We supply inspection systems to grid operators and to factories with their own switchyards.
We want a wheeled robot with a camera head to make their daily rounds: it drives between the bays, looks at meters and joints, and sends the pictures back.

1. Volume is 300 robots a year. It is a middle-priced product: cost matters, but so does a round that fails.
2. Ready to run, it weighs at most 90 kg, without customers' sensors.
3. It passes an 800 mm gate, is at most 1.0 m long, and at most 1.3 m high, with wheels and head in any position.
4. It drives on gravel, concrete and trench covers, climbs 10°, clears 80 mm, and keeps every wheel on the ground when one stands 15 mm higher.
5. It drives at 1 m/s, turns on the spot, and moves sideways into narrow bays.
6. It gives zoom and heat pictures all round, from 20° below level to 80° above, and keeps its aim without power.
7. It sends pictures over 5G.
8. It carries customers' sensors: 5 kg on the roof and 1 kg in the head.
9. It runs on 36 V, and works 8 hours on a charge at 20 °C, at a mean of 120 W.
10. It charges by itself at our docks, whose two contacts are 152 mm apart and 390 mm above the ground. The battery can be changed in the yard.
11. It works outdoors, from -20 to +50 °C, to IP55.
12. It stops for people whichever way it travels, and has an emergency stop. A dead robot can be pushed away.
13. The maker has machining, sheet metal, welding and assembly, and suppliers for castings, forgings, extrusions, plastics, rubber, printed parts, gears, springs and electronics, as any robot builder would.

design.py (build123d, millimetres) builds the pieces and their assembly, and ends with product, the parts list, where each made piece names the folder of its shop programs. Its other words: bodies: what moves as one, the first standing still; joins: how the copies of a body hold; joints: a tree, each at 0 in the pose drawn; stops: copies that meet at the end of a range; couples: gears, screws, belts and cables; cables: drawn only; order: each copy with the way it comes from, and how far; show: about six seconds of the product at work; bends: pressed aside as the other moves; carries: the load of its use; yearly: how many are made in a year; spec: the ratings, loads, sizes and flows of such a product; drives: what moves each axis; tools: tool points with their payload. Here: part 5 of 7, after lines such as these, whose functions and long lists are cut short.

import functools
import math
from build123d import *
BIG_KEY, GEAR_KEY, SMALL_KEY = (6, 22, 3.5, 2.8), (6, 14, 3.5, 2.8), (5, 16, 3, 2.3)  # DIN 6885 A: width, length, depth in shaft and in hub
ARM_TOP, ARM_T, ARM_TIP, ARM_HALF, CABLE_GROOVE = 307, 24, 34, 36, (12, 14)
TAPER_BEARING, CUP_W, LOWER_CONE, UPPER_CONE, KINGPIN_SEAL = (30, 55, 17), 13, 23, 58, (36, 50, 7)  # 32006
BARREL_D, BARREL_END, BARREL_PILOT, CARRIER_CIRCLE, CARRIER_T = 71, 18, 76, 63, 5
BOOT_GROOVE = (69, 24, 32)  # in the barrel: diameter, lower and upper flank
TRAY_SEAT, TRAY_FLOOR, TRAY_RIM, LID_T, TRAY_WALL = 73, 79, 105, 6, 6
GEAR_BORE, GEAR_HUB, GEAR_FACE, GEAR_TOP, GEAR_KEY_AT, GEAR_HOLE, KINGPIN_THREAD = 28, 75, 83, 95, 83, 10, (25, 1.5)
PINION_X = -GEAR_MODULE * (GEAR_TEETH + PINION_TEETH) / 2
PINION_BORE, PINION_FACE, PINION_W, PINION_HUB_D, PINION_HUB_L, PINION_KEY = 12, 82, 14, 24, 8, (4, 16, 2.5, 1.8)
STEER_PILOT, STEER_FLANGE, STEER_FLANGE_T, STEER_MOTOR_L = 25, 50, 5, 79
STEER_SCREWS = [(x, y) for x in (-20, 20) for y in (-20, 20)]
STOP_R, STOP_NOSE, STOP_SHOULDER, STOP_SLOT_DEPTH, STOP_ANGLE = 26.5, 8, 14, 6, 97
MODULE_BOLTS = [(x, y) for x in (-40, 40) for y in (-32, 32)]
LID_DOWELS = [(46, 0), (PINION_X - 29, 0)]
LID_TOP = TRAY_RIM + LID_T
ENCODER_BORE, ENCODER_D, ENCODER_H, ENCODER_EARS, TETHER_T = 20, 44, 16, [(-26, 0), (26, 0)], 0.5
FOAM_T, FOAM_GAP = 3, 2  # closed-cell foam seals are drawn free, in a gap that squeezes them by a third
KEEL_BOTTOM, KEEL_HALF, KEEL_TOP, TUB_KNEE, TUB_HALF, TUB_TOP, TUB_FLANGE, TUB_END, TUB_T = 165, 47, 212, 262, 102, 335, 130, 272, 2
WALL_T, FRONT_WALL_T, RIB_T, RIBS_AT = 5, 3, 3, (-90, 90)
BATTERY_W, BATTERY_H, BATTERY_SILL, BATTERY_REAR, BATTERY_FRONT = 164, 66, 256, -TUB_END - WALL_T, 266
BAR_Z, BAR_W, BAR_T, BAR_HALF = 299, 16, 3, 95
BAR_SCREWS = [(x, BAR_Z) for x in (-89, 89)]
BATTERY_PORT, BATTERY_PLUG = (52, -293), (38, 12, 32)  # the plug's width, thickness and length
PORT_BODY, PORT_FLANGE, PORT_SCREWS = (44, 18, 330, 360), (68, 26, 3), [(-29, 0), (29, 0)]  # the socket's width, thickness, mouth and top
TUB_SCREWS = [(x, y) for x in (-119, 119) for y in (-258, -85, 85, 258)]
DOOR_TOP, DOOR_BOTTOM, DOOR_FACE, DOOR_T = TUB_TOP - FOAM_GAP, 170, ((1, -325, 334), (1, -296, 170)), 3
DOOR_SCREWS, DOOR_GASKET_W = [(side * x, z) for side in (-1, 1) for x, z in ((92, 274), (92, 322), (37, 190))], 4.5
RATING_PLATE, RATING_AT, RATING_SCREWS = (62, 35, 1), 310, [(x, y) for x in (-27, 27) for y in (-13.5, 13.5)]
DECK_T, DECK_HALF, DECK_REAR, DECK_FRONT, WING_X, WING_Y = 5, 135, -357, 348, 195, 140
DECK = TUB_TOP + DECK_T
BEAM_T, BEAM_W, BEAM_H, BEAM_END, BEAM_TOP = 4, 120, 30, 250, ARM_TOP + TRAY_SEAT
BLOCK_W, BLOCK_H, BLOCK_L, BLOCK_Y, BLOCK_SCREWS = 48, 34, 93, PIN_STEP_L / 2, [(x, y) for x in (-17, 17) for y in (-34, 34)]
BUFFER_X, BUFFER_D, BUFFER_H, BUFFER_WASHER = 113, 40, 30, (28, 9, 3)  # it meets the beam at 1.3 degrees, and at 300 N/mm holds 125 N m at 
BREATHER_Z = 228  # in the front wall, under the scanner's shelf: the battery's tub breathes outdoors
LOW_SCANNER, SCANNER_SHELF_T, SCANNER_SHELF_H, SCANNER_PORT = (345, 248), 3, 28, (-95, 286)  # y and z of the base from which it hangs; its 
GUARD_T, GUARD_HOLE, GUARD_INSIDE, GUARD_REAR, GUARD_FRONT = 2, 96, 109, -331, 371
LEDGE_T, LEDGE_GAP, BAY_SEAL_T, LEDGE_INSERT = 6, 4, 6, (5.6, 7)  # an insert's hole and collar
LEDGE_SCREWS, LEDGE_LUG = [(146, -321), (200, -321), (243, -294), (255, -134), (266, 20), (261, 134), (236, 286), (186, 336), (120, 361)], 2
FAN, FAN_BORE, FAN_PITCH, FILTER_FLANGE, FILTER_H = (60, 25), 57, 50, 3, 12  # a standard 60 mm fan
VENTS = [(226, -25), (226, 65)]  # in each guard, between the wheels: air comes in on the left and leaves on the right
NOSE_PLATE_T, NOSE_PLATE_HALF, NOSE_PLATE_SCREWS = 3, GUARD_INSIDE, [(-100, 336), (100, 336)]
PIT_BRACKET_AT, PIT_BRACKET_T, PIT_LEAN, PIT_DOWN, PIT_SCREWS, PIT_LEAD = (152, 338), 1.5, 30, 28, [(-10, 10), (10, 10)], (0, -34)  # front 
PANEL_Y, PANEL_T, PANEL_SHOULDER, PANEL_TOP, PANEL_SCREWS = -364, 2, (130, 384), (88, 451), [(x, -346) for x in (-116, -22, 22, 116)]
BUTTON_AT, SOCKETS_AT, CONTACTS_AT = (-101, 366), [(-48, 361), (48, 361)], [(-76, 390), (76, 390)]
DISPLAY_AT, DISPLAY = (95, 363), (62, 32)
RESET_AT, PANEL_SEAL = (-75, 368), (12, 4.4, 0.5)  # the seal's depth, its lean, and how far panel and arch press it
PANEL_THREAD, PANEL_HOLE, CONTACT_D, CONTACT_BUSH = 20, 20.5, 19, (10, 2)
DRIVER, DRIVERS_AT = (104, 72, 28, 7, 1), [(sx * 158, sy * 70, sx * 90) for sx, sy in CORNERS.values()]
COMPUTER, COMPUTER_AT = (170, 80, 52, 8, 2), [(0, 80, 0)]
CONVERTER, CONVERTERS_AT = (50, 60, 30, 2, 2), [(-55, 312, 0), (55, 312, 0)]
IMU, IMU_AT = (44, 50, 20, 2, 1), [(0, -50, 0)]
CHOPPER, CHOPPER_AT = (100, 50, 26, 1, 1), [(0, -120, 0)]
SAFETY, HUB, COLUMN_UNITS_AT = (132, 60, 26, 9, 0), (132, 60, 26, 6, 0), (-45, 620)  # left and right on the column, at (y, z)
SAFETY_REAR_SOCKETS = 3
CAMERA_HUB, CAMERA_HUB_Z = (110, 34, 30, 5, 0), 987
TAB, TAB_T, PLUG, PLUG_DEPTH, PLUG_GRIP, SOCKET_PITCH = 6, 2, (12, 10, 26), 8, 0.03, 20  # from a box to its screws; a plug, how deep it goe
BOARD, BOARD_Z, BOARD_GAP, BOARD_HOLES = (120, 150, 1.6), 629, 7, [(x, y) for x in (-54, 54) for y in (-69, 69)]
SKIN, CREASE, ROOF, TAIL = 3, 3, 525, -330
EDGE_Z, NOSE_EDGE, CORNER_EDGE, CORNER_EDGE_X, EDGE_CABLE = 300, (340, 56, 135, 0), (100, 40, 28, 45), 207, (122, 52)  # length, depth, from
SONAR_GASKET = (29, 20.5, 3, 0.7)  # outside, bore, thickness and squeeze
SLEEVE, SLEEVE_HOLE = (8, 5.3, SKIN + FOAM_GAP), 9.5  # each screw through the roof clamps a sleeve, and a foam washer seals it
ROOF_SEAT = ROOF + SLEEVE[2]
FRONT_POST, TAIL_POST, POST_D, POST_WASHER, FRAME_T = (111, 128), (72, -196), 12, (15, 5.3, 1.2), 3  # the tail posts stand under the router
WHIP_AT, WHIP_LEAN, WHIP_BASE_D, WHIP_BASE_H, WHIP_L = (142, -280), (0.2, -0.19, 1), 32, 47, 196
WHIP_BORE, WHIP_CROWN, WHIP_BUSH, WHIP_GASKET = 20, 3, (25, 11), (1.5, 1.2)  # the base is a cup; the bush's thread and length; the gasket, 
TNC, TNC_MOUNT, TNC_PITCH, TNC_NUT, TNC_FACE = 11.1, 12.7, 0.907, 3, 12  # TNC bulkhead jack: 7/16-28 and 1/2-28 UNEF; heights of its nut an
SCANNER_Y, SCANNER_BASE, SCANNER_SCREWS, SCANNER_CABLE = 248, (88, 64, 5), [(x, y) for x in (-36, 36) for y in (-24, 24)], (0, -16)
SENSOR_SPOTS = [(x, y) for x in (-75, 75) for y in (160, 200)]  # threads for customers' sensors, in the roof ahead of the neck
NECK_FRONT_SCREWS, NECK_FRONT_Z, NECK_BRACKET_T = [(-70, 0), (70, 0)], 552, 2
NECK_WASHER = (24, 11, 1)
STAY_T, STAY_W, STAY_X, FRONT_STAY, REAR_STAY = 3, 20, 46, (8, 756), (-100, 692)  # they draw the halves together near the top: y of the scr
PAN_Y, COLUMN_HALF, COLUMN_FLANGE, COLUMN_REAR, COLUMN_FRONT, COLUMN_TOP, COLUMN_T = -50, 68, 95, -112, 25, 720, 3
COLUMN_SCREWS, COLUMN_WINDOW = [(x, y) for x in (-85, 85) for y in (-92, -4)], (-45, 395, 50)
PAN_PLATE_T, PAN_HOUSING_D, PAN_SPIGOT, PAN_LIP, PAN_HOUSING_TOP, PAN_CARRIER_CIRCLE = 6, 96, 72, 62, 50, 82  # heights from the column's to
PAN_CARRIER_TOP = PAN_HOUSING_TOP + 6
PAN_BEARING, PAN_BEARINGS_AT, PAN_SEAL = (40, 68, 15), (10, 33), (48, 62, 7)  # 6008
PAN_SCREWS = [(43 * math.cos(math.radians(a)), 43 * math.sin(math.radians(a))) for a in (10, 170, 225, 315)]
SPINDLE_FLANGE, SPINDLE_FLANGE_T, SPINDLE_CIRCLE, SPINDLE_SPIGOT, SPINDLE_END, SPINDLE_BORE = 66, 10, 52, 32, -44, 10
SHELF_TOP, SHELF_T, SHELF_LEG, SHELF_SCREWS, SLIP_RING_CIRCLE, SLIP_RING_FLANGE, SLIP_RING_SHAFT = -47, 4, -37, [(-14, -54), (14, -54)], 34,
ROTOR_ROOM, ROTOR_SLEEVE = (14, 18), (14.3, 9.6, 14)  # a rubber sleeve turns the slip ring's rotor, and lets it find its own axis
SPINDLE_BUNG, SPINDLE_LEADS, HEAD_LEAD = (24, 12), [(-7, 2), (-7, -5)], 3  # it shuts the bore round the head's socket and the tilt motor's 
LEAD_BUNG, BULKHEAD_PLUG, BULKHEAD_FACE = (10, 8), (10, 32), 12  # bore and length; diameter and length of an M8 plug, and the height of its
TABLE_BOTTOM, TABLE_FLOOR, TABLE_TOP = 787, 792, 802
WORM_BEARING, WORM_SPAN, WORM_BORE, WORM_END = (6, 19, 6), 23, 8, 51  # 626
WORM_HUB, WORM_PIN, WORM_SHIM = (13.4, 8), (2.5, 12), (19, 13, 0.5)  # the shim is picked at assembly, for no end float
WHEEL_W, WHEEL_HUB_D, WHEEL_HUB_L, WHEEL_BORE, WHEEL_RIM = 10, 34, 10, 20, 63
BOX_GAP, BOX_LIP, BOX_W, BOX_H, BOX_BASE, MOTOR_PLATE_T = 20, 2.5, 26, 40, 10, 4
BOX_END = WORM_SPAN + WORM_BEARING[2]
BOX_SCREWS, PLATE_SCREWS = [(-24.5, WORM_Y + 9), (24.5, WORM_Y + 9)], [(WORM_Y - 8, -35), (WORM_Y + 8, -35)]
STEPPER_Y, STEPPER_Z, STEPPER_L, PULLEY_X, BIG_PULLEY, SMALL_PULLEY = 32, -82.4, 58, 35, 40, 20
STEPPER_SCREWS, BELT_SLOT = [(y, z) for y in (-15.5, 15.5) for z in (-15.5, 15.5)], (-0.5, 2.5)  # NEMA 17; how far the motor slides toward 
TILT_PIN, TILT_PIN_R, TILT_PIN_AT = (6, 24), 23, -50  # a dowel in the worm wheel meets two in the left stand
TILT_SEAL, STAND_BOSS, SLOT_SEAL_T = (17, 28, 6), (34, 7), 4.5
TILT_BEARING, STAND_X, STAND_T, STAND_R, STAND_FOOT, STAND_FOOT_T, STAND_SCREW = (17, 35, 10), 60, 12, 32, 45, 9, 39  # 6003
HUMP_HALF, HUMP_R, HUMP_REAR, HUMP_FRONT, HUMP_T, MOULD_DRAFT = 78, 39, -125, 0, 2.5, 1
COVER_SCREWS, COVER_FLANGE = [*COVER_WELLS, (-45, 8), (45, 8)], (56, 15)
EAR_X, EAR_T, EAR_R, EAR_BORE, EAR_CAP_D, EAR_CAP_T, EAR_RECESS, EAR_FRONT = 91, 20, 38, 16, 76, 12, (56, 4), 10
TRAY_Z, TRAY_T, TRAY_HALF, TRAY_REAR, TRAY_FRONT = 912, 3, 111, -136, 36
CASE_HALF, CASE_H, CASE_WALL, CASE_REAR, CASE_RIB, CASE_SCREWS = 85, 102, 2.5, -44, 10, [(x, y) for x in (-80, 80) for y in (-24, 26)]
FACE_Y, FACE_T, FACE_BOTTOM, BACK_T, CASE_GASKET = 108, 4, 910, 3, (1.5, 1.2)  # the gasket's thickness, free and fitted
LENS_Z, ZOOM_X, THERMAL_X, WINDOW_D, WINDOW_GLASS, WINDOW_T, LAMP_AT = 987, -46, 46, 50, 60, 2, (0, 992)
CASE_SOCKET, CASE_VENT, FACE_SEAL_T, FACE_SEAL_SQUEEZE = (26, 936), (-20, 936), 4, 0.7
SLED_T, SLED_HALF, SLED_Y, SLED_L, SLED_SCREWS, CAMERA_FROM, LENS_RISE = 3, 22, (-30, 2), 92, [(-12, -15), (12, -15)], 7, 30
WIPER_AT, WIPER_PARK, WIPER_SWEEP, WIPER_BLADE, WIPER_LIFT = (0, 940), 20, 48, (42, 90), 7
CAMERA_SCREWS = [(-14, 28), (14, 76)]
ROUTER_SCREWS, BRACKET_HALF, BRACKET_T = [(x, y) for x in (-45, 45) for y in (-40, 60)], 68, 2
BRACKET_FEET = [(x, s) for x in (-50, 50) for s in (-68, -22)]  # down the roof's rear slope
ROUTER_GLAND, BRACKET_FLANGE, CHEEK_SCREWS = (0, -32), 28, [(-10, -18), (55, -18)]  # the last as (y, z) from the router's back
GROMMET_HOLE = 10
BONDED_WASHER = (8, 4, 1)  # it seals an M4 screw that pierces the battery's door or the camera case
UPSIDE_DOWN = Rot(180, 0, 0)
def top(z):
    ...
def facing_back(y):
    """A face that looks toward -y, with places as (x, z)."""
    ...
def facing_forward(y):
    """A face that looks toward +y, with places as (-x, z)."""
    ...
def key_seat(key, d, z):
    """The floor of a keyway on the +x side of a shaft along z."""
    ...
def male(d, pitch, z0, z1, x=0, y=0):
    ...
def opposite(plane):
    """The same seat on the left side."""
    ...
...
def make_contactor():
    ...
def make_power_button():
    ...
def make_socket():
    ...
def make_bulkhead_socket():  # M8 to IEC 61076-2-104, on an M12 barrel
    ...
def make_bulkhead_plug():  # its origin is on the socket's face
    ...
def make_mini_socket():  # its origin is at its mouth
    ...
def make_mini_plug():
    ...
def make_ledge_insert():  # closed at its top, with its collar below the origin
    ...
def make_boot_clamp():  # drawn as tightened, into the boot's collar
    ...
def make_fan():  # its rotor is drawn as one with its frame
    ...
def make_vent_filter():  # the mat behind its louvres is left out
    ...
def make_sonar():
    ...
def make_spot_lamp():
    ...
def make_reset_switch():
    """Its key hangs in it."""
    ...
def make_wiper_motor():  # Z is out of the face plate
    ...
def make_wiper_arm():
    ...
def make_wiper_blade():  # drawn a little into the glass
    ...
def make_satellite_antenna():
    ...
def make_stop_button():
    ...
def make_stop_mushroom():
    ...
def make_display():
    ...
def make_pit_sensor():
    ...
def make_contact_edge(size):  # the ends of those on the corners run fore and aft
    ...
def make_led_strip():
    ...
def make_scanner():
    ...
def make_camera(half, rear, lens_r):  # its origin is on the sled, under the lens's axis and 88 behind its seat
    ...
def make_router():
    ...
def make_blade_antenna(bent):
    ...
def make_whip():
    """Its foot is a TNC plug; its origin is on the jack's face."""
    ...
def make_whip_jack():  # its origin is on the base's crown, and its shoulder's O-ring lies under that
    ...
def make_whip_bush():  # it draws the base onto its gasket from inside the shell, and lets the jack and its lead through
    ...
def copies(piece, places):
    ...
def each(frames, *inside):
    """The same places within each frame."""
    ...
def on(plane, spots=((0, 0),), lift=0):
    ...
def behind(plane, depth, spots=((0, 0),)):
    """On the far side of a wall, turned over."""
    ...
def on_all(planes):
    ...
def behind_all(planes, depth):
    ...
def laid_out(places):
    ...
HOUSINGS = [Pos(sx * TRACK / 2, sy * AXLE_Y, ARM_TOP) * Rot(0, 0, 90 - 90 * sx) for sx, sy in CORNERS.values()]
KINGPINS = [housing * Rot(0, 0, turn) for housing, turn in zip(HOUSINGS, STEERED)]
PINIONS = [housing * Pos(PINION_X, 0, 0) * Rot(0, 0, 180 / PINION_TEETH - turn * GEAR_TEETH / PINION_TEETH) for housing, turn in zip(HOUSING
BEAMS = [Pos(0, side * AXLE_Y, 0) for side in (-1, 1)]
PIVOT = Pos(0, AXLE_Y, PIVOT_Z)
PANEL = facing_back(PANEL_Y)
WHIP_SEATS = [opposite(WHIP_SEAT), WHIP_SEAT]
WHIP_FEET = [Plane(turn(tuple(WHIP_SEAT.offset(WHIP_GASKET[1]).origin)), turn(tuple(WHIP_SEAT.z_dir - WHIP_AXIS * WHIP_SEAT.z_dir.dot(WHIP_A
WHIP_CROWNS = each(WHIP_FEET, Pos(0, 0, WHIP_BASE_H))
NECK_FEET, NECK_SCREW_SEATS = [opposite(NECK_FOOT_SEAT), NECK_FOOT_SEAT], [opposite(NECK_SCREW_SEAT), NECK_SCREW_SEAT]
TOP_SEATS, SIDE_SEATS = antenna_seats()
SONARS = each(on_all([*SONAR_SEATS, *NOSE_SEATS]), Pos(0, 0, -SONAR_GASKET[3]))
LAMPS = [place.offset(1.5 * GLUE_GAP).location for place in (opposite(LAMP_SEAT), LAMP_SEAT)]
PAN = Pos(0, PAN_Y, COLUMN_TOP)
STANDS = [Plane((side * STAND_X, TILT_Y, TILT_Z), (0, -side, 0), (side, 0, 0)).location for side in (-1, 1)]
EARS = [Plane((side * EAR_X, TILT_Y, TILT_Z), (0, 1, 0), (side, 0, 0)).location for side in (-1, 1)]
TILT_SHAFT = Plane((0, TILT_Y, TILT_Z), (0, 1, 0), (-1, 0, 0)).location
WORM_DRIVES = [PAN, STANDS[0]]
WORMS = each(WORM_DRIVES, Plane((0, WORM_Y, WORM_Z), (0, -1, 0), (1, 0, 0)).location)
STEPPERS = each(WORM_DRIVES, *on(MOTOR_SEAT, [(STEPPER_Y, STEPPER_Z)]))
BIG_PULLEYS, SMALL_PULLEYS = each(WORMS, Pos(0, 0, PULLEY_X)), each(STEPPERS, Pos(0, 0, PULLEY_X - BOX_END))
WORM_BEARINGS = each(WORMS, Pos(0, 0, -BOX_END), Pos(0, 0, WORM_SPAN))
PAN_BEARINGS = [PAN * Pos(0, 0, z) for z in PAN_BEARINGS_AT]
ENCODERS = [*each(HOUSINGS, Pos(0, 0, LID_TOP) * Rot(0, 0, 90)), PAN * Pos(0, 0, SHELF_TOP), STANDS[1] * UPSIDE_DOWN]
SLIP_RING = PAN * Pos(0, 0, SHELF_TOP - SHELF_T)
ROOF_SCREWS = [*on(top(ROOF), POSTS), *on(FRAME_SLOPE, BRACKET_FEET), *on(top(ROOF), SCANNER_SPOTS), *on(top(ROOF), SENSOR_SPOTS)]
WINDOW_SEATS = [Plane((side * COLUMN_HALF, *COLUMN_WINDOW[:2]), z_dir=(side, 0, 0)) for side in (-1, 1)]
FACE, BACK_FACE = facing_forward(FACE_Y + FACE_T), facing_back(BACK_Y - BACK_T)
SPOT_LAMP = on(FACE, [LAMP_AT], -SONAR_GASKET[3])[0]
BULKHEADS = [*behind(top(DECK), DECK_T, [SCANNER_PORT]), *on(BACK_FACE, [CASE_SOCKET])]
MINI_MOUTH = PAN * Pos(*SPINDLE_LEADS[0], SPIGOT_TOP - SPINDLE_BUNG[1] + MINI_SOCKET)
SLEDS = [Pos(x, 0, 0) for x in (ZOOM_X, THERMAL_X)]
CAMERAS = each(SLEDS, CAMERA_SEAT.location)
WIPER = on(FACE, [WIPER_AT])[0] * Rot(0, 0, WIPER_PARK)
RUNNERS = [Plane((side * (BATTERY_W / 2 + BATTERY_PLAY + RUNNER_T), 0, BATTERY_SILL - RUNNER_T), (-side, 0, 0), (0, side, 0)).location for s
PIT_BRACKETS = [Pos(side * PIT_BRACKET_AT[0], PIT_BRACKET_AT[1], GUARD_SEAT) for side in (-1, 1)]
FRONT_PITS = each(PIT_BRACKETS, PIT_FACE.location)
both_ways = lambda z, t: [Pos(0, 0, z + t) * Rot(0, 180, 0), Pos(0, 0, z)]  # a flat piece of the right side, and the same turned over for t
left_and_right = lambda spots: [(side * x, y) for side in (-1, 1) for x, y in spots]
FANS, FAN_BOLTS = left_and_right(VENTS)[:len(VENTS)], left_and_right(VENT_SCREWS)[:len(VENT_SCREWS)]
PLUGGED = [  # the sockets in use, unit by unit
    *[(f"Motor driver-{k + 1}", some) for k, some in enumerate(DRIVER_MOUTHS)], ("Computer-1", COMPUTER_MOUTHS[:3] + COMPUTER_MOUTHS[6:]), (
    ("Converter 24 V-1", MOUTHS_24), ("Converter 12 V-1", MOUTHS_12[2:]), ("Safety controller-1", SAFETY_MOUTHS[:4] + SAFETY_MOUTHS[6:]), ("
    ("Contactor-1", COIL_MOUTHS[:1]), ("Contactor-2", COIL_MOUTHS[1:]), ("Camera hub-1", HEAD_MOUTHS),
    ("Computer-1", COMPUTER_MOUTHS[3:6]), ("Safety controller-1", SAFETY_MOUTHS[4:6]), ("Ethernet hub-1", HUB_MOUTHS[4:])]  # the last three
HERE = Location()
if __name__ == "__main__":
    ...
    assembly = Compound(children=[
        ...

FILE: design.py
        *copies(make_lip_seal(KINGPIN_SEAL), each(HOUSINGS, Pos(0, 0, BARREL_END - CARRIER_T + 0.5))),  # Kingpin seal
        *copies(make_countersunk_screw(3, 12), [*each(HOUSINGS, *behind(top(BARREL_END), CARRIER_T, CARRIER_SCREWS)), *each([PAN], *on(top(PAN_CARRIER_TOP), PAN_CARRIER_SCREWS))]),  # Carrier screw
        *copies(make_steering_gear(), KINGPINS),  # Steering gear
        *copies(make_key(GEAR_KEY), [*each(KINGPINS, key_seat(GEAR_KEY, GEAR_BORE, GEAR_KEY_AT).location), *each(WORM_DRIVES, key_seat(GEAR_KEY, WHEEL_BORE, WHEEL_KEY_Z).location)]),  # Gear key
        *copies(make_locknut(KINGPIN_THREAD[0], 38, 7), each(KINGPINS, Pos(0, 0, GEAR_TOP))),  # Kingpin locknut
        *copies(make_ring(4, 0, 12), each(HOUSINGS, *on(top(TRAY_RIM - 7), LID_DOWELS))),  # Lid dowel
        *copies(make_steering_lid(), HOUSINGS),  # Steering lid
        *copies(make_stop_stud(), each(HOUSINGS, Pos(STOP_R, 0, 0))),  # Stop stud
        *copies(make_countersunk_screw(6, 12), each(HOUSINGS, Pos(STOP_R, 0, LID_TOP))),  # Stud screw, thread lock
        *copies(make_steering_motor(), each(HOUSINGS, Pos(PINION_X, 0, LID_TOP))),  # Steering motor
        *copies(make_steering_motor_shaft(), each(PINIONS, Pos(0, 0, LID_TOP))),  # Steering motor shaft
        *copies(make_cap_screw(4, 10), each(HOUSINGS, *on(top(LID_TOP + STEER_FLANGE_T), [(PINION_X + x, y) for x, y in STEER_SCREWS]))),  # Steering motor screw
        *copies(make_steering_pinion(), each(PINIONS, Pos(0, 0, PINION_FACE))),  # Steering pinion
        *copies(make_set_screw(4, 6), [*each(PINIONS, Pos(0, 0, PINION_FACE) * PINION_SCREW.location), *each(WORM_DRIVES, *on(WHEEL_SCREW, lift=-1))]),  # Hub set screw, thread lock
        *copies(make_cap_screw(6, 50), each(HOUSINGS, *on(top(LID_TOP), MODULE_BOLTS))),  # Steering bolt
        *copies(make_encoder(), ENCODERS),  # Encoder
        *copies(make_encoder_hub(), ENCODERS),  # Encoder hub
        *copies(make_set_screw(3, 3), each(ENCODERS, ENCODER_SCREW.location)),  # Encoder set screw, nylon patch
        *copies(make_cap_screw(3, 6), each(ENCODERS, *on(top(TETHER_T), ENCODER_EARS))),  # Encoder screw
        # Chassis
        HERE * make_tub(),  # Tub-1
        Pos(0, TUB_END + FRONT_WALL_T, 0) * make_front_wall(),  # Front wall-1
        HERE * make_scanner_shelf(),  # Scanner shelf-1
        Pos(0, -TUB_END, 0) * make_rear_wall(),  # Rear wall-1
        *copies(make_rib(), [Pos(0, y + RIB_T / 2, 0) for y in RIBS_AT]),  # Rib
        *copies(make_runner(), RUNNERS),  # Runner
        Pos(0, TUB_END, 0) * make_battery_pad(),  # Battery pad-1
        HERE * make_battery(),  # Battery-1
        Pos(*BATTERY_PORT, PORT_BODY[2]) * make_battery_plug(),  # Battery plug-1
        Pos(*BATTERY_PORT, 0) * make_battery_socket(),  # Battery socket-1
        *copies(make_button_screw(4, 8), on(top(DECK), PORT_SPOTS, PORT_FLANGE[2])),  # Socket screw, thread lock
        HERE * make_battery_bar(),  # Battery bar-1
        *copies(make_button_screw(4, 8), on(facing_back(BATTERY_REAR - BAR_T), BAR_SCREWS)),  # Bar screw, thread lock
        HERE * make_door_gasket(),  # Door gasket-1
        HERE * make_door_top_seal(),  # Door top seal-1
        HERE * make_battery_door(),  # Battery door-1
        *copies(make_ring(*BONDED_WASHER), on(facing_back(DOOR_RIM - DOOR_T), DOOR_SCREWS)),  # Door washer
        *copies(make_cap_screw(4, 12), on(facing_back(DOOR_RIM - DOOR_T), DOOR_SCREWS, BONDED_WASHER[2])),  # Door screw
        DOOR_PLANE.location * make_rating_plate(),  # Rating plate-1
        *copies(make_tapping_screw(), on(DOOR_PLANE, RATING_SCREWS, RATING_PLATE[2])),  # Rating plate screw
        HERE * make_deck(),  # Deck-1
        *copies(make_splash_guard(), both_ways(GUARD_SEAT, GUARD_T)),  # Splash guard
        *copies(make_guard_seal(), both_ways(GUARD_TOP, BAY_SEAL_T)),  # Guard seal
        *copies(make_tail_seal(), both_ways(GUARD_TOP, FOAM_T)),  # Tail seal
        *copies(make_front_seal(), both_ways(GUARD_TOP, FOAM_T)),  # Front seal
        *copies(make_fan(), on(top(GUARD_TOP), FANS)),  # Fan
        *copies(make_vent_filter(), behind(top(GUARD_SEAT), 0, left_and_right(VENTS))),  # Vent filter
        *copies(make_button_screw(4, 40), behind(top(GUARD_SEAT), FILTER_FLANGE, FAN_BOLTS)),  # Fan screw
        *copies(make_button_screw(4, 12), behind(top(GUARD_SEAT), FILTER_FLANGE, VENT_SCREWS)),  # Filter screw
        *copies(make_nut(4, 7, 3.2, 1.8), [*on(top(GUARD_TOP), FAN_BOLTS, FAN[1]), *on(top(GUARD_TOP), VENT_SCREWS)]),  # Vent nut
        *copies(make_barrel_boot(), each(HOUSINGS, Pos(0, 0, GUARD_SEAT - ARM_TOP))),  # Barrel boot
        *copies(make_boot_clamp(), each(HOUSINGS, Pos(0, 0, sum(BOOT_GROOVE[1:]) / 2) * Rot(0, 0, 90))),  # Boot clamp
        *copies(make_grommet(GROMMET_HOLE, GUARD_T), each(PIT_BRACKETS, Pos(*PIT_LEAD, GUARD_T))),  # Guard grommet
        *copies(make_pit_bracket(), PIT_BRACKETS),  # Pit bracket
        *copies(make_button_screw(4, 6), each(PIT_BRACKETS, *behind(top(0), PIT_BRACKET_T, PIT_SCREWS))),  # Pit bracket screw
        *copies(make_button_screw(5, 10), behind(top(GUARD_SEAT), 0, TUB_SCREWS)),  # Tub screw, thread lock
        HERE * make_nose_plate(),  # Nose plate-1
        HERE * make_nose_seal(),  # Nose seal-1
        *copies(make_button_screw(5, 8), behind(top(TUB_TOP), NOSE_PLATE_T, NOSE_PLATE_SCREWS)),  # Nose plate screw, thread lock
        *copies(make_breather(), [*on(TUB_FRONT, [(0, BREATHER_Z)]), *on(BACK_FACE, [CASE_VENT])]),  # Breather vent
        *copies(make_bulkhead_socket(), BULKHEADS),  # Bulkhead socket
        *copies(make_bulkhead_plug(), each(BULKHEADS, Pos(0, 0, BULKHEAD_FACE))),  # Bulkhead plug
        *copies(make_axle_beam(), BEAMS),  # Axle beam
        *copies(make_clinch_nut(6), [*each(HOUSINGS, *behind(top(TRAY_SEAT), BEAM_T, MODULE_BOLTS)), *behind(top(DECK), DECK_T, REAR_AXLE_SCREWS)]),  # Clinch nut M6
        *copies(make_axle_spacer(), on(top(DECK), REAR_AXLE_SCREWS)),  # Axle spacer
        *copies(make_cap_screw(6, 50), on(top(BEAM_TOP), REAR_AXLE_SCREWS)),  # Axle bolt
        Pos(0, AXLE_Y + BLOCK_Y, DECK) * make_pivot_block(),  # Pivot block-1
        *copies(make_cap_screw(6, 16), behind(top(DECK), DECK_T, PIVOT_BLOCK_SCREWS)),  # Pivot block screw
        *copies(make_pivot_bush(), [PIVOT * Pos(0, BLOCK_Y, 0) * Rot(side * 90, 0, 0) * Pos(0, 0, BLOCK_L / 2) for side in (1, -1)]),  # Pivot bush
        PIVOT * Rot(-90, 0, 0) * Pos(0, 0, -BEAM_W / 2) * make_pivot_pin(),  # Pivot pin-1
        PIVOT * Rot(-90, 0, 0) * Pos(0, 0, BEAM_W / 2) * make_nut(10, 16, 8.4, 3),  # Pivot nut-1
        *copies(make_ring(*BUFFER_WASHER), on(top(DECK), BUFFERS)),  # Buffer washer
        *copies(make_buffer(), on(top(DECK), BUFFERS, BUFFER_WASHER[2])),  # Axle buffer
        # Rear panel
        HERE * make_rear_panel(),  # Rear panel-1
        Pos(0, PANEL_Y, 0) * make_panel_flap(),  # Panel flap-1
        HERE * make_panel_seal(),  # Panel seal-1
        *copies(make_button_screw(4, 8), behind(top(TUB_TOP), PANEL_T, PANEL_SCREWS)),  # Panel screw
        on(PANEL, [BUTTON_AT])[0] * make_power_button(),  # Power switch-1
        on(PANEL, [RESET_AT])[0] * make_reset_switch(),  # Reset switch-1
        *copies(make_socket(), on(PANEL, SOCKETS_AT)),  # Service socket
        on(PANEL, [DISPLAY_AT])[0] * make_display(),  # Battery display-1
        *copies(make_charging_contact(), on(PANEL, CONTACTS_AT, CONTACT_BUSH[1])),  # Charging contact
        *copies(make_contact_bush(), [*on(PANEL, CONTACTS_AT), *behind(PANEL, PANEL_T, CONTACTS_AT)]),  # Contact bush
        *copies(make_nut(6, 10, 5.2, 1.8), behind(PANEL, PANEL_T + CONTACT_BUSH[1], CONTACTS_AT)),  # Contact nut
        *copies(make_nut(PANEL_THREAD, 24, 4), [*behind(PANEL, PANEL_T, [BUTTON_AT, *SOCKETS_AT]), *behind_all([*SONAR_SEATS, *NOSE_SEATS], SKIN), *behind(FACE, FACE_T, [LAMP_AT])]),  # Panel nut
        # Electronics
        *copies(make_box_unit(DRIVER, 6), laid_out(DRIVERS_AT)),  # Motor driver
        laid_out(COMPUTER_AT)[0] * make_box_unit(COMPUTER, 5),  # Computer-1
        laid_out(CONVERTERS_AT)[0] * make_box_unit(CONVERTER, 2),  # Converter 24 V-1
        laid_out(CONVERTERS_AT)[1] * make_box_unit(CONVERTER, 2),  # Converter 12 V-1
        UNIT_SEATS[0].location * make_box_unit(SAFETY, 0, SAFETY_REAR_SOCKETS),  # Safety controller-1
        UNIT_SEATS[1].location * make_box_unit(HUB),  # Ethernet hub-1
        *copies(make_contactor(), on_all(CONTACTOR_SEATS)),  # Contactor
        laid_out(IMU_AT)[0] * make_box_unit(IMU),  # Navigation unit-1
        laid_out(CHOPPER_AT)[0] * make_box_unit(CHOPPER, 3),  # Brake chopper-1
        *copies(make_button_screw(4, 6), [*on(top(DECK), BOX_TABS, TAB_T), *on(CAMERA_HUB_SEAT, CAMERA_HUB_TABS, TAB_T)]),  # Unit screw, thread lock
        *copies(make_button_screw(4, 8), each(on_all(COLUMN_TABS), Pos(0, 0, TAB_T))),  # Column unit screw, thread lock
        *copies(make_plug(), [mouth for _, some in PLUGGED for mouth in some]),  # Plug
        on(BOARD_SEAT, lift=BOARD_GAP)[0] * make_power_board(),  # Power board-1
        *copies(make_ring(4.2, 3, BOARD_GAP + COLUMN_T), on(BOARD_SEAT, BOARD_HOLES, -COLUMN_T)),  # Board standoff
        *copies(make_cap_screw(3, 6), on(BOARD_SEAT, BOARD_HOLES, BOARD_GAP + BOARD[2])),  # Board screw
        # Shell
        *copies(make_post(), on(top(DECK), POSTS)),  # Post
        *copies(make_countersunk_screw(5, 16), behind(top(DECK), DECK_T, POSTS)),  # Post screw
        HERE * make_top_frame(),  # Top frame-1
        *copies(make_clinch_nut(5), [*behind(top(ROOF), FRAME_T, SCANNER_SPOTS), *behind(FRAME_SLOPE, FRAME_T, BRACKET_FEET), *behind(top(COLUMN_TOP), COLUMN_T, COLUMN_SCREWS), *behind_all(NECK_SCREW_SEATS, SKIN + NECK_BRACKET_T), *behind_all(CHEEK_SEATS, 2 * BRACKET_T), *behind(NECK_FRONT_SEAT, SKIN + NECK_BRACKET_T, NECK_FRONT_SCREWS), *behind(FRONT_STAY_SEAT, SKIN + STAY_T, STAY_SPOTS), *behind(REAR_STAY_SEAT, SKIN + STAY_T, STAY_SPOTS), *behind(LOW_SCANNER_SEAT, SCANNER_SHELF_T, SCANNER_SCREWS), *behind(top(ROOF), FRAME_T, SENSOR_SPOTS)]),  # Clinch nut M5
        HERE * make_shell_top(),  # Shell top-1
        HERE * make_shell_mask(),  # Shell mask-1
        opposite(SKIRT_PLANE).location * make_left_skirt(),  # Left skirt-1
        SKIRT_PLANE.location * make_right_skirt(),  # Right skirt-1
        *copies(make_shell_ledge(), both_ways(LEDGE_Z, LEDGE_T)),  # Shell ledge
        *copies(make_ledge_insert(), on(top(LEDGE_Z), left_and_right(LEDGE_SCREWS))),  # Ledge insert
        *copies(make_button_screw(4, 8), behind(top(GUARD_SEAT), 0, left_and_right(LEDGE_SCREWS))),  # Ledge screw, nylon patch
        *copies(make_ring(LEAD_BUNG[0] + 1, HEAD_LEAD, LEAD_BUNG[1]), [*on(top(LEDGE_Z - 1), left_and_right([BUMPER_LEAD])), TILT_SHAFT * Pos(0, 0, -TILT_SHAFT_END)]),  # Lead bung
        *copies(make_bumper_seal(), both_ways(LEDGE_Z - BAY_SEAL_T, BAY_SEAL_T)),  # Bumper seal
        *copies(make_ring(*SLEEVE), ROOF_SCREWS),  # Roof sleeve
        *copies(make_ring(16, SLEEVE[0], FOAM_T), each(ROOF_SCREWS[:10] + ROOF_SCREWS[14:], Pos(0, 0, SKIN))),  # Foam washer
        *copies(make_ring(*POST_WASHER), on(top(ROOF_SEAT), [*POSTS[4:], *SENSOR_SPOTS])),  # Post washer
        *copies(make_button_screw(5, 20), [*on(top(ROOF_SEAT), POSTS[:4], NECK_BRACKET_T), *on(top(ROOF_SEAT), POSTS[4:], POST_WASHER[2])]),  # Shell screw
        *copies(make_button_screw(5, 12), on(top(ROOF_SEAT), SENSOR_SPOTS, POST_WASHER[2])),  # Sensor screw

        LAMPS[0] * make_left_lamp_lens(),  # Left lamp lens-1
        LAMPS[1] * make_right_lamp_lens(),  # Right lamp lens-1
        *copies(make_led_strip(), [LAMPS[0] * Rot(0, 0, 180), LAMPS[1]]),  # LED strip
        *copies(make_ring(*SONAR_GASKET[:3]), [*SONARS, SPOT_LAMP]),  # Sensor gasket
        *copies(make_sonar(), each(SONARS, Pos(0, 0, SONAR_GASKET[2]))),  # Ultrasonic sensor
        *copies(make_ring(16, 8.2, 1), [*on_all(PIT_SEATS), WIPER]),  # Sealing washer
        *copies(make_pit_sensor(), [*each(on_all(PIT_SEATS), Pos(0, 0, 1)), *FRONT_PITS]),  # Pit sensor
        *copies(make_nut(8, 13, 4), [*behind_all(PIT_SEATS, SKIN), *each(FRONT_PITS, *behind(top(0), PIT_BRACKET_T))]),  # Pit sensor nut
        EDGE_SEAT.location * make_contact_edge(NOSE_EDGE),  # Contact edge-1
        *copies(make_contact_edge(CORNER_EDGE), [opposite(CORNER_SEAT).location * Rot(0, 0, 180), CORNER_SEAT.location]),  # Corner edge
        *copies(make_button_screw(5, 10), behind_all(EDGE_SCREWS, SKIN)),  # Edge screw, nylon patch
        on(EDGE_SEAT, [EDGE_CABLE])[0] * make_grommet(GROMMET_HOLE, SKIN),  # Nose grommet-1
        Pos(0, SCANNER_Y, ROOF + SKIN) * make_scanner_gasket(),  # Scanner gasket-1
        *copies(make_scanner(), [Pos(0, SCANNER_Y, ROOF_SEAT), LOW_SCANNER_SEAT.location]),  # Laser scanner
        *copies(make_cap_screw(5, 12), on(LOW_SCANNER_SEAT, SCANNER_SCREWS, SCANNER_BASE[2])),  # Low scanner screw
        *copies(make_cap_screw(5, 16), on(top(ROOF_SEAT + SCANNER_BASE[2]), SCANNER_SPOTS)),  # Scanner screw
        *copies(make_whip_base(), WHIP_FEET),  # Whip base
        *copies(make_ring(WHIP_BASE_D, WHIP_BUSH[0], WHIP_GASKET[0]), each(on_all(WHIP_SEATS), Pos(0, 0, WHIP_GASKET[1] - WHIP_GASKET[0]))),  # Whip gasket
        *copies(make_whip_bush(), behind_all(WHIP_SEATS, SKIN)),  # Whip bush
        *copies(make_whip_jack(), WHIP_CROWNS),  # Whip jack
        *copies(make_nut(TNC_MOUNT, 16, TNC_NUT), WHIP_CROWNS),  # Jack nut
        *copies(make_whip(), each(WHIP_CROWNS, Pos(0, 0, TNC_FACE))),  # Whip antenna
        behind(SLOPE_SEAT, SKIN, [ROUTER_GLAND])[0] * make_gland(12, 15, 22),  # Cable gland-1
        *copies(make_nut(12, 18, 6), [*on(SLOPE_SEAT, [ROUTER_GLAND]), *behind(DOME_SEAT, SKIN), *behind(PANEL, PANEL_T, [RESET_AT]), *behind(BACK_FACE, BACK_T, [CASE_SOCKET, CASE_VENT]), *behind(TUB_FRONT, FRONT_WALL_T, [(0, BREATHER_Z)])]),  # Thin nut
        # Router
        HERE * make_router_foot(),  # Router foot-1
        HERE * make_router_bracket(),  # Router bracket-1
        *copies(make_button_screw(5, 8), on_all(CHEEK_SEATS)),  # Cheek screw
        *copies(make_cap_screw(5, 12), on(FOOT_SEAT, BRACKET_FEET, BRACKET_T)),  # Bracket screw
        ROUTER_FRAME.location * make_router(),  # Router-1
        *copies(make_cap_screw(5, 10), behind(ROUTER_BACK, BRACKET_T, ROUTER_SCREWS)),  # Router screw
        *copies(make_blade_antenna(True), each([ROUTER_FRAME.location], *on_all(TOP_SEATS))),  # Top antenna
        *copies(make_blade_antenna(False), each([ROUTER_FRAME.location], *on_all(SIDE_SEATS))),  # Side antenna
        # Neck and pan unit
        HERE * make_column(),  # Column-1
        *copies(make_button_screw(5, 8), on(top(DECK + COLUMN_T), COLUMN_SCREWS)),  # Column screw, thread lock
        *copies(make_neck_bracket(), on_all(NECK_FEET)),  # Neck bracket
        HERE * make_front_bracket(),  # Front bracket-1
        HERE * make_front_stay(),  # Front stay-1
        *copies(make_rear_stay(), on(top(0), STAY_SPOTS)),  # Rear stay
        *copies(make_button_screw(5, 8), on(top(COLUMN_TOP + PAN_PLATE_T + STAY_T), STAY_SCREWS)),  # Stay screw, thread lock
        *copies(make_grommet(COLUMN_WINDOW[2], COLUMN_T), on_all(WINDOW_SEATS)),  # Column grommet
        HERE * make_rear_neck_cover(),  # Rear neck cover-1
        HERE * make_front_neck_cover(),  # Front neck cover-1
        HERE * make_neck_base_seal(),  # Neck base seal-1
        *copies(make_neck_seam_seal(), [Pos(0, 2 * SEAM_SEAL_Y, 0) * Rot(0, 0, 180), HERE]),  # Neck seam seal
        PAN * Pos(0, 0, PAN_CARRIER_TOP) * make_neck_top_seal(),  # Neck top seal-1
        *copies(make_neck_washer(), on_all(NECK_SCREW_SEATS)),  # Neck washer
        *copies(make_button_screw(5, 10), [*each(on_all(NECK_SCREW_SEATS), Pos(0, 0, 0.8 * NECK_WASHER[2])), *on(NECK_FRONT_SEAT, NECK_FRONT_SCREWS), *on(FRONT_STAY_SEAT, STAY_SPOTS), *on(REAR_STAY_SEAT, STAY_SPOTS)]),  # Neck screw
        DOME_SEAT.location * make_satellite_antenna(),  # Satellite antenna-1
        *copies(make_stop_button(), on_all(STOP_SEATS)),  # Emergency stop button
        *copies(make_stop_mushroom(), on_all(STOP_SEATS)),  # Emergency stop mushroom
        *copies(make_nut(22, 26, 5), behind_all(STOP_SEATS, SKIN)),  # Stop button nut
        PAN * make_pan_plate(),  # Pan plate-1
        *copies(make_button_screw(5, 12), on(top(COLUMN_TOP + PAN_PLATE_T), COLUMN_SCREWS)),  # Pan plate screw
        PAN * make_pan_housing(),  # Pan housing-1
        *copies(make_cap_screw(5, 16), each([PAN], *behind(top(0), 0, PAN_SCREWS))),  # Pan housing screw
        *copies(make_inner_ring(PAN_BEARING), PAN_BEARINGS),  # Pan bearing inner ring
        *copies(make_outer_ring(PAN_BEARING), PAN_BEARINGS),  # Pan bearing outer ring
        PAN * make_pan_spacer(),  # Pan spacer-1
        PAN * make_pan_inner_spacer(),  # Pan inner spacer-1
        PAN * make_pan_seal_carrier(),  # Pan seal carrier-1
        PAN * Pos(0, 0, PAN_CARRIER_TOP - 0.5) * UPSIDE_DOWN * make_lip_seal(PAN_SEAL),  # Pan seal-1
        PAN * make_pan_spindle(),  # Pan spindle-1
        PAN * Pos(0, 0, SPIGOT_TOP) * make_spindle_bung(),  # Spindle bung-1
        MINI_MOUTH * make_mini_socket(),  # Spindle socket-1
        MINI_MOUTH * make_mini_plug(),  # Spindle plug-1
        PAN * Pos(0, 0, PAN_BEARINGS_AT[0]) * UPSIDE_DOWN * make_locknut(SPINDLE_THREAD[0], 58, 9),  # Pan locknut-1
        PAN * make_encoder_shelf(),  # Encoder shelf-1
        *copies(make_button_screw(4, 10), each([PAN], *behind(top(0), SHELF_T, SHELF_SCREWS))),  # Shelf screw
        SLIP_RING * make_slip_ring(),  # Slip ring-1
        SLIP_RING * make_slip_ring_rotor(),  # Slip ring rotor-1
        PAN * Pos(0, 0, SPINDLE_END) * make_ring(*ROTOR_SLEEVE),  # Rotor sleeve-1
        *copies(make_cap_screw(3, 6), each([SLIP_RING], *behind(top(0), SLIP_RING_FLANGE, SLIP_RING_SCREWS))),  # Slip ring screw
        HERE * make_turntable(),  # Turntable-1
        *copies(make_countersunk_screw(5, 14), each([PAN], *on(top(TABLE_FLOOR - COLUMN_TOP), SPINDLE_SCREWS))),  # Turntable screw, thread lock
        # Worm drives: pan, then tilt
        *copies(make_worm_wheel(), WORM_DRIVES),  # Worm wheel
        *copies(make_worm(), WORMS),  # Worm
        *copies(make_worm_shaft(), WORMS),  # Worm shaft
        *copies(make_ring(WORM_PIN[0], 1.5, WORM_PIN[1]), each(WORMS, *on(WORM_PIN_SEAT, lift=-(WORM_HUB[0] + WORM_PIN[1]) / 2))),  # Worm pin
        *copies(make_ring(WORM_SHIM[0] - 0.1, *WORM_SHIM[1:]), each(WORMS, Pos(0, 0, -BOX_END - WORM_SHIM[2]))),  # Worm shim
        *copies(make_worm_box(), WORM_DRIVES),  # Worm box
        *copies(make_inner_ring(WORM_BEARING), WORM_BEARINGS),  # Worm bearing inner ring
        *copies(make_outer_ring(WORM_BEARING), WORM_BEARINGS),  # Worm bearing outer ring
        *copies(make_motor_plate(), WORM_DRIVES),  # Motor plate
        *copies(make_cap_screw(4, 12), each(WORM_DRIVES, *on(MOTOR_SEAT, PLATE_SCREWS, MOTOR_PLATE_T))),  # Motor plate screw
        *copies(make_stepper(), STEPPERS),  # Stepper motor
        *copies(make_stepper_rotor(), STEPPERS),  # Stepper rotor
        *copies(make_cap_screw(3, 8), each(STEPPERS, *on(top(MOTOR_PLATE_T), STEPPER_SCREWS))),  # Stepper screw
        *copies(make_pulley(BIG_PULLEY, WORM_BEARING[0] + 0.02), BIG_PULLEYS),  # Worm pulley
        *copies(make_pulley(SMALL_PULLEY, 5.02), SMALL_PULLEYS),  # Motor pulley
        *copies(make_set_screw(3, 5), [*each(BIG_PULLEYS, Pos(8, 0, 3) * Rot(0, 90, 0)), *each(SMALL_PULLEYS, Pos(7.5, 0, 3) * Rot(0, 90, 0))]),  # Pulley set screw, thread lock
        *copies(make_belt(), WORM_DRIVES),  # Belt
        *copies(make_countersunk_screw(4, 14), each([PAN], *on(top(PAN_PLATE_T), BOX_SCREWS))),  # Pan drive screw
        *copies(make_countersunk_screw(4, 20), each(STANDS[:1], *on(top(STAND_T), BOX_SCREWS))),  # Tilt drive screw
        # Tilt unit and head
        *copies(make_tilt_stand(), STANDS),  # Tilt stand
        *copies(make_cap_screw(5, 14), on(top(TABLE_FLOOR + STAND_FOOT_T), STAND_SCREWS)),  # Stand screw, thread lock
        *copies(make_inner_ring(TILT_BEARING), STANDS),  # Tilt bearing inner ring
        *copies(make_outer_ring(TILT_BEARING), STANDS),  # Tilt bearing outer ring
        TILT_SHAFT * make_tilt_shaft(),  # Tilt shaft-1
        *copies(make_lip_seal(TILT_SEAL), each(STANDS, Pos(0, 0, BOSS_TOP - 0.5) * UPSIDE_DOWN)),  # Tilt seal
        *copies(make_ring(TILT_PIN[0], 0, TILT_PIN[1]), each(STANDS[:1], Pos(*WHEEL_PIN, WHEEL_BOTTOM), *on(top(STAND_T - TILT_PIN[1]), STAND_PINS))),  # Tilt stop pin
        *copies(make_slot_seal(), each(STANDS, Pos(0, 0, STAND_T))),  # Slot seal
        HERE * make_cover_gasket(),  # Cover gasket-1
        HERE * make_pan_cover(),  # Pan cover-1
        *copies(make_button_screw(4, 12), on(top(COVER_RIM + HUMP_T), COVER_SCREWS)),  # Pan cover screw
        EARS[0] * make_left_ear(),  # Left ear-1
        EARS[1] * make_right_ear(),  # Right ear-1
        *copies(make_ear_cap(), each(EARS, Pos(0, 0, EAR_T))),  # Ear cap
        HERE * make_camera_tray(),  # Camera tray-1
        *copies(make_button_screw(5, 12), on(top(TRAY_Z + TRAY_T), TRAY_SCREWS)),  # Tray screw, thread lock
        *copies(make_clinch_nut(4), [*behind(facing_back(TRAY_REAR), TRAY_T, HOOD_SCREWS), *on(top(CASE_FLOOR + SLED_T), SLED_SPOTS), *behind_all(COLUMN_TABS, COLUMN_T), *each(PIT_BRACKETS, *on(top(GUARD_T), PIT_SCREWS))]),  # Clinch nut M4
        Pos(*TRAY_CABLE, TRAY_Z + TRAY_T) * make_grommet(GROMMET_HOLE, TRAY_T),  # Tray grommet-1
        HERE * make_camera_case(),  # Camera case-1
        *copies(make_button_screw(4, 8), behind(top(TRAY_Z), 0, CASE_SCREWS)),  # Case screw, thread lock
        *copies(make_case_gasket(), on_all([facing_back(CASE_REAR), facing_forward(CASE_FRONT)])),  # Case gasket
        HERE * make_back_plate(),  # Back plate-1
        CAMERA_HUB_SEAT.location * make_box_unit(CAMERA_HUB),  # Camera hub-1
        *copies(make_camera_sled(), SLEDS),  # Camera sled
        *copies(make_ring(*BONDED_WASHER), behind(top(CASE_BOTTOM), 0, SLED_SPOTS)),  # Sled washer
        *copies(make_button_screw(4, 10), behind(top(CASE_BOTTOM), BONDED_WASHER[2], SLED_SPOTS)),  # Sled screw, thread lock
        CAMERAS[0] * make_camera(25, 4, 22),  # Zoom camera-1
        CAMERAS[1] * make_camera(23, 20, 19),  # Thermal camera-1
        *copies(make_cap_screw(3, 8), each(CAMERAS, *behind(top(0), SLED_T, CAMERA_SCREWS))),  # Camera screw
        HERE * make_face_plate(),  # Face plate-1
        HERE * make_face_seal(),  # Face seal-1
        *copies(make_button_screw(4, 12), [*on(FACE, CASE_PORTS), *on(BACK_FACE, CASE_PORTS)]),  # Face screw
        on(FACE, [(-ZOOM_X, LENS_Z)], -WINDOW_T)[0] * make_ring(WINDOW_GLASS, 0, WINDOW_T),  # Glass window-1
        on(FACE, [(-THERMAL_X, LENS_Z)], -WINDOW_T)[0] * make_ring(WINDOW_GLASS, 0, WINDOW_T),  # Germanium window-1
        WIPER * make_wiper_motor(),  # Wiper motor-1
        WIPER * Pos(0, 0, -13.9) * make_ring(4, 0, 13.9 + WIPER_LIFT + 4),  # Wiper shaft-1
        WIPER * Pos(0, 0, 0.85) * make_nut(8, 13, 4),  # Wiper nut-1
        WIPER * make_wiper_arm(),  # Wiper arm-1
        WIPER * make_wiper_blade(),  # Wiper blade-1
        SPOT_LAMP * Pos(0, 0, SONAR_GASKET[2]) * make_spot_lamp(),  # Spot lamp-1
        HERE * make_hood(),  # Hood-1
        *copies(make_cap_screw(4, 10), on(facing_back(TRAY_REAR - SKIN), HOOD_SCREWS)),  # Hood screw
    ])

# ======== The product
BLUE, TEAL, BLACK = "#3aa9e6 paint", "#12757c paint", "#1b1c1e paint"
SHEET, BAR, CAST, STEEL, GEAR_STEEL = "aluminium 5052-H32", "aluminium 6061-T6", "aluminium A356", "alloy steel 42CrMo4", "steel C45"
FOAM, RUBBER = ("foam", "black foam"), ("rubber EPDM", "black rubber")  # the foam is closed-cell EPDM

# Legs and rims take the road's shocks unsprung: their castings are solution treated, quenched and aged to T6 before they are cut
MADE = {
    "Tyre": ("rubber NR", "black rubber"), "Rim": (CAST, BLACK), "Hub cap": (BAR, "#dfdfbc paint"), "Hub shaft": (STEEL, "zinc steel"), "Wheel spacer": (BAR, "aluminium"), "Leg": (CAST, BLACK),
    "Kingpin": (STEEL, "zinc steel"), "Steering housing": (CAST, BLACK), "Cup spacer": (BAR, "aluminium"), "Seal carrier": (BAR, "aluminium"),
    "Steering gear": (GEAR_STEEL, "blackened steel"), "Steering pinion": (GEAR_STEEL, "blackened steel"), "Steering lid": (BAR, "aluminium"), "Stop stud": (GEAR_STEEL, "blackened steel"),
    "Tub": (SHEET, TEAL), "Front wall": (SHEET, TEAL), "Rear wall": (SHEET, TEAL), "Rib": (SHEET, TEAL), "Runner": (BAR, TEAL), "Battery pad": FOAM, "Battery bar": (SHEET, "aluminium"),
    "Door gasket": FOAM, "Door top seal": FOAM, "Splash guard": (SHEET, BLACK), "Nose plate": (SHEET, BLACK), "Pit bracket": (SHEET, BLACK),
    "Guard seal": FOAM, "Tail seal": FOAM, "Bumper seal": FOAM, "Nose seal": FOAM, "Barrel boot": RUBBER,
    "Battery door": ("ABS", TEAL), "Rating plate": (SHEET, "#4a4d52 paint"), "Deck": (BAR, BLACK), "Axle beam": (BAR, BLACK), "Axle spacer": (BAR, "aluminium"),
    "Pivot block": (BAR, "aluminium"), "Pivot bush": ("phosphor bronze", "bronze"), "Pivot pin": (STEEL, "zinc steel"),
    "Rear panel": (SHEET, TEAL), "Panel flap": (SHEET, TEAL), "Charging contact": ("brass C360", "nickel"), "Contact bush": ("acetal (POM)", "black plastic"), "Power board": ("FR4", "green plastic"),
    "Post": (BAR, "aluminium"), "Top frame": (SHEET, "aluminium"), "Shell top": ("ABS", BLUE), "Shell mask": ("ABS", BLUE), "Left skirt": ("ABS", BLUE), "Right skirt": ("ABS", BLUE),
    "Left lamp lens": ("resin", "#4aa4d8 plastic"), "Right lamp lens": ("resin", "#4aa4d8 plastic"), "Whip base": ("brass C360", "brass"),
    "Router foot": (SHEET, "aluminium"), "Router bracket": (SHEET, "aluminium"), "Front stay": (SHEET, "aluminium"), "Rear stay": (SHEET, "aluminium"),
    "Column": (SHEET, "aluminium"), "Neck bracket": (SHEET, "aluminium"), "Front bracket": (SHEET, "aluminium"), "Rear neck cover": ("ABS", BLUE), "Front neck cover": ("ABS", BLUE),
    "Neck base seal": FOAM, "Neck seam seal": FOAM, "Neck top seal": FOAM, "Scanner gasket": FOAM, "Neck washer": RUBBER,
    "Pan plate": (BAR, "aluminium"), "Pan housing": (BAR, "aluminium"), "Pan spacer": (BAR, "aluminium"), "Pan inner spacer": (BAR, "aluminium"),
    "Pan seal carrier": (BAR, "aluminium"), "Pan spindle": (GEAR_STEEL, "zinc steel"), "Encoder shelf": (SHEET, "aluminium"), "Turntable": (BAR, BLUE),
    "Worm shaft": (STEEL, "steel"), "Worm box": (BAR, "aluminium"), "Motor plate": (BAR, "aluminium"),
    "Tilt stand": (BAR, "aluminium"), "Tilt shaft": ("stainless steel 303", "stainless steel"), "Pan cover": ("ABS", BLUE), "Left ear": (BAR, BLUE), "Right ear": (BAR, BLUE),
    "Ear cap": (BAR, "#474c58 paint"), "Camera tray": (SHEET, BLACK), "Face plate": (BAR, BLACK), "Hood": ("ABS", BLUE), "Cover gasket": FOAM, "Slot seal": FOAM,
    "Camera case": (BAR, BLACK), "Case gasket": RUBBER, "Back plate": (SHEET, BLACK), "Camera sled": (SHEET, "aluminium"), "Face seal": FOAM,
    "Shell ledge": ("ABS", "black plastic"), "Front seal": FOAM, "Scanner shelf": (SHEET, TEAL),
}


def thread_on(plane, spots, d, pitch, z0, z1, is_male=False):
    return [{"male": is_male, "d": d, "pitch": pitch, "from": list(plane.from_local_coords((x, y, z0))), "to": list(plane.from_local_coords((x, y, z1)))} for x, y in spots]


PLANNED_THREADS = {
    "Kingpin": [male(*KINGPIN_THREAD, GEAR_TOP, TRAY_RIM - 1)],
    "Pan spindle": [male(*SPINDLE_THREAD, WHEEL_TOP, PAN_BEARINGS_AT[0] - 1)],
}

STANDARD = {
    "ISO7380 M8x20": ["Hub screw, thread lock"], "ISO7380 M6x20": ["Kingpin screw, thread lock"], "ISO7380 M5x20": ["Shell screw"], "ISO7380 M5x12": ["Pan plate screw", "Tray screw, thread lock", "Sensor screw"],
    "ISO7380 M5x10": ["Neck screw", "Tub screw, thread lock", "Edge screw, nylon patch"], "ISO7380 M5x8": ["Nose plate screw, thread lock", "Column screw, thread lock", "Cheek screw", "Stay screw, thread lock"],
    "ISO7380 M4x40": ["Fan screw"], "ISO7380 M4x12": ["Face screw", "Pan cover screw", "Filter screw"], "ISO7380 M4x10": ["Shelf screw", "Sled screw, thread lock"], "ISO7380 M4x6": ["Unit screw, thread lock", "Pit bracket screw"],
    "ISO7380 M4x8": ["Panel screw", "Bar screw, thread lock", "Column unit screw, thread lock", "Case screw, thread lock", "Socket screw, thread lock", "Ledge screw, nylon patch"],
    "ISO4762 M6x50": ["Steering bolt", "Axle bolt"], "ISO4762 M6x16": ["Pivot block screw"], "ISO4762 M5x16": ["Drive screw, thread lock", "Scanner screw", "Pan housing screw"], "ISO4762 M5x14": ["Stand screw, thread lock"],
    "ISO4762 M5x12": ["Bracket screw", "Low scanner screw"], "ISO4762 M5x10": ["Router screw"], "ISO4762 M4x12": ["Motor plate screw", "Door screw"],
    "ISO4762 M4x10": ["Steering motor screw", "Hood screw"], "ISO4762 M3x8": ["Stepper screw", "Camera screw"], "ISO4762 M3x6": ["Encoder screw", "Board screw", "Slip ring screw"],
    "ISO10642 M6x12": ["Stud screw, thread lock"], "ISO10642 M5x16": ["Post screw"], "ISO10642 M5x14": ["Turntable screw, thread lock"], "ISO10642 M4x20": ["Tilt drive screw"], "ISO10642 M4x14": ["Pan drive screw"],
    "ISO10642 M3x12": ["Carrier screw", "Cap screw, thread lock"], "ISO4026 M4x6": ["Hub set screw, thread lock"], "ISO4026 M3x5": ["Pulley set screw, thread lock"],
    "ISO4026 M3x3 with nylon patch": ["Encoder set screw, nylon patch"],  # DIN 267-28, fitted dry: a liquid could run down the pan spindle onto the slip ring's ABS
    "TAPPING 2.2x6.5": ["Rating plate screw"], "ISO2338 4x12": ["Lid dowel"], "ISO2338 6x24": ["Tilt stop pin"], "ORING 62x1.5": ["Drive O-ring"],
    "ISO7040 M10": ["Pivot nut"], "ISO7040 M6": ["Contact nut"], "ISO10511 M4": ["Vent nut"], "ISO4035 M8": ["Pit sensor nut", "Wiper nut"], "ISO4035 M12x1.5": ["Thin nut"],
    "CLINCH M6": ["Clinch nut M6"], "CLINCH M5": ["Clinch nut M5"], "CLINCH M4": ["Clinch nut M4"], "STANDOFF M3x10": ["Board standoff"], "GLAND M12": ["Cable gland"],
    "BEARING 6005": ["Wheel bearing inner ring", "Wheel bearing outer ring"], "BEARING 6003": ["Tilt bearing inner ring", "Tilt bearing outer ring"], "BEARING 626": ["Worm bearing inner ring", "Worm bearing outer ring"],
}

WHEEL_DRIVE = "planetary gearbox 36:1 with brushless motor 36 V 150 W 3000 rpm, brake 0.3 N m with hand release, and encoder"
STEERING_DRIVE = "servo gearmotor 36 V 60 W 3000 rpm with planetary gearbox 50:1 and Hall sensors"
STEPPER = "closed-loop stepper motor NEMA 17 36 V 0.5 N m with encoder and CAN driver"
ENCODER, SLIP, STOP = "absolute hollow-shaft encoder 14 bit, bore 20, with set-screw hub and spring tether", "capsule slip ring, 8 x 2 A and Ethernet", "emergency stop button 22 mm, two contacts that open"
WIPER_DRIVE, WIPER_ARM = "wiper motor 12 V 2 W with gearbox and sealed shaft", "wiper arm with a 48 mm rubber blade"
edge_threads = lambda size: thread_on(top(0), [(-size[2], 0), (size[2], 0)], 5, 0.8, 0, 9)  # in its aluminium rail
DARK, WHITE = "#202124 plastic", "#f1f2f4 plastic"
barrel = lambda depth, d=PANEL_THREAD, pitch=1: [male(d, pitch, 0, -depth)]
UNITS = {  # name: what is bought, material, finish, grams, threads
    "Wheel reducer case": (WHEEL_DRIVE, "steel", BLACK, 520), "Wheel reducer carrier": (WHEEL_DRIVE, "steel", "steel", 260), "Wheel motor housing": (WHEEL_DRIVE, "aluminium", BLACK, 140),
    "Wheel motor stator": (WHEEL_DRIVE, "steel", "copper", 260), "Wheel motor rotor": (WHEEL_DRIVE, "steel", "steel", 190), "Wheel brake": (WHEEL_DRIVE, "steel", "steel", 180), "Wheel encoder": (WHEEL_DRIVE, "ABS", DARK, 20),
    "Brake release": (WHEEL_DRIVE, "aluminium", BLACK, 8), "Wheel plug": ("sealed motor plug M17, keyed", "PA6", DARK, 14), "Plug": ("keyed plug", "PA6", DARK, 3),
    "Worm": ("worm module 1, one start, bore 8, hardened and ground", "steel", "steel", 27), "Worm wheel": ("throated worm wheel module 1, 60 teeth, bore 20 with keyway", "phosphor bronze", "bronze", 265, thread_on(WHEEL_SCREW, [(0, 0)], 4, 0.7, 0, -7)),
    "Worm pin": ("spring pin ISO 8752 2.5 x 12", "spring steel", "steel", 0.3), "Worm shim": ("shim ring DIN 988 13 x 19 x 0.5", "steel", "steel", 0.6), "Tilt seal": ("radial shaft seal 17 x 28 x 6", "rubber NBR", "black rubber", 4),
    "Kingpin bung": ("slit sealing insert 16 for a 6.5 cable", *RUBBER, 2), "Spindle bung": ("slit sealing insert 24 with holes of 6 and 3", *RUBBER, 6), "Lead bung": ("slit sealing insert 10 for a 3 mm cable", *RUBBER, 0.8),
    "Rotor sleeve": ("rubber tube 10 x 14, 14 long", *RUBBER, 1),
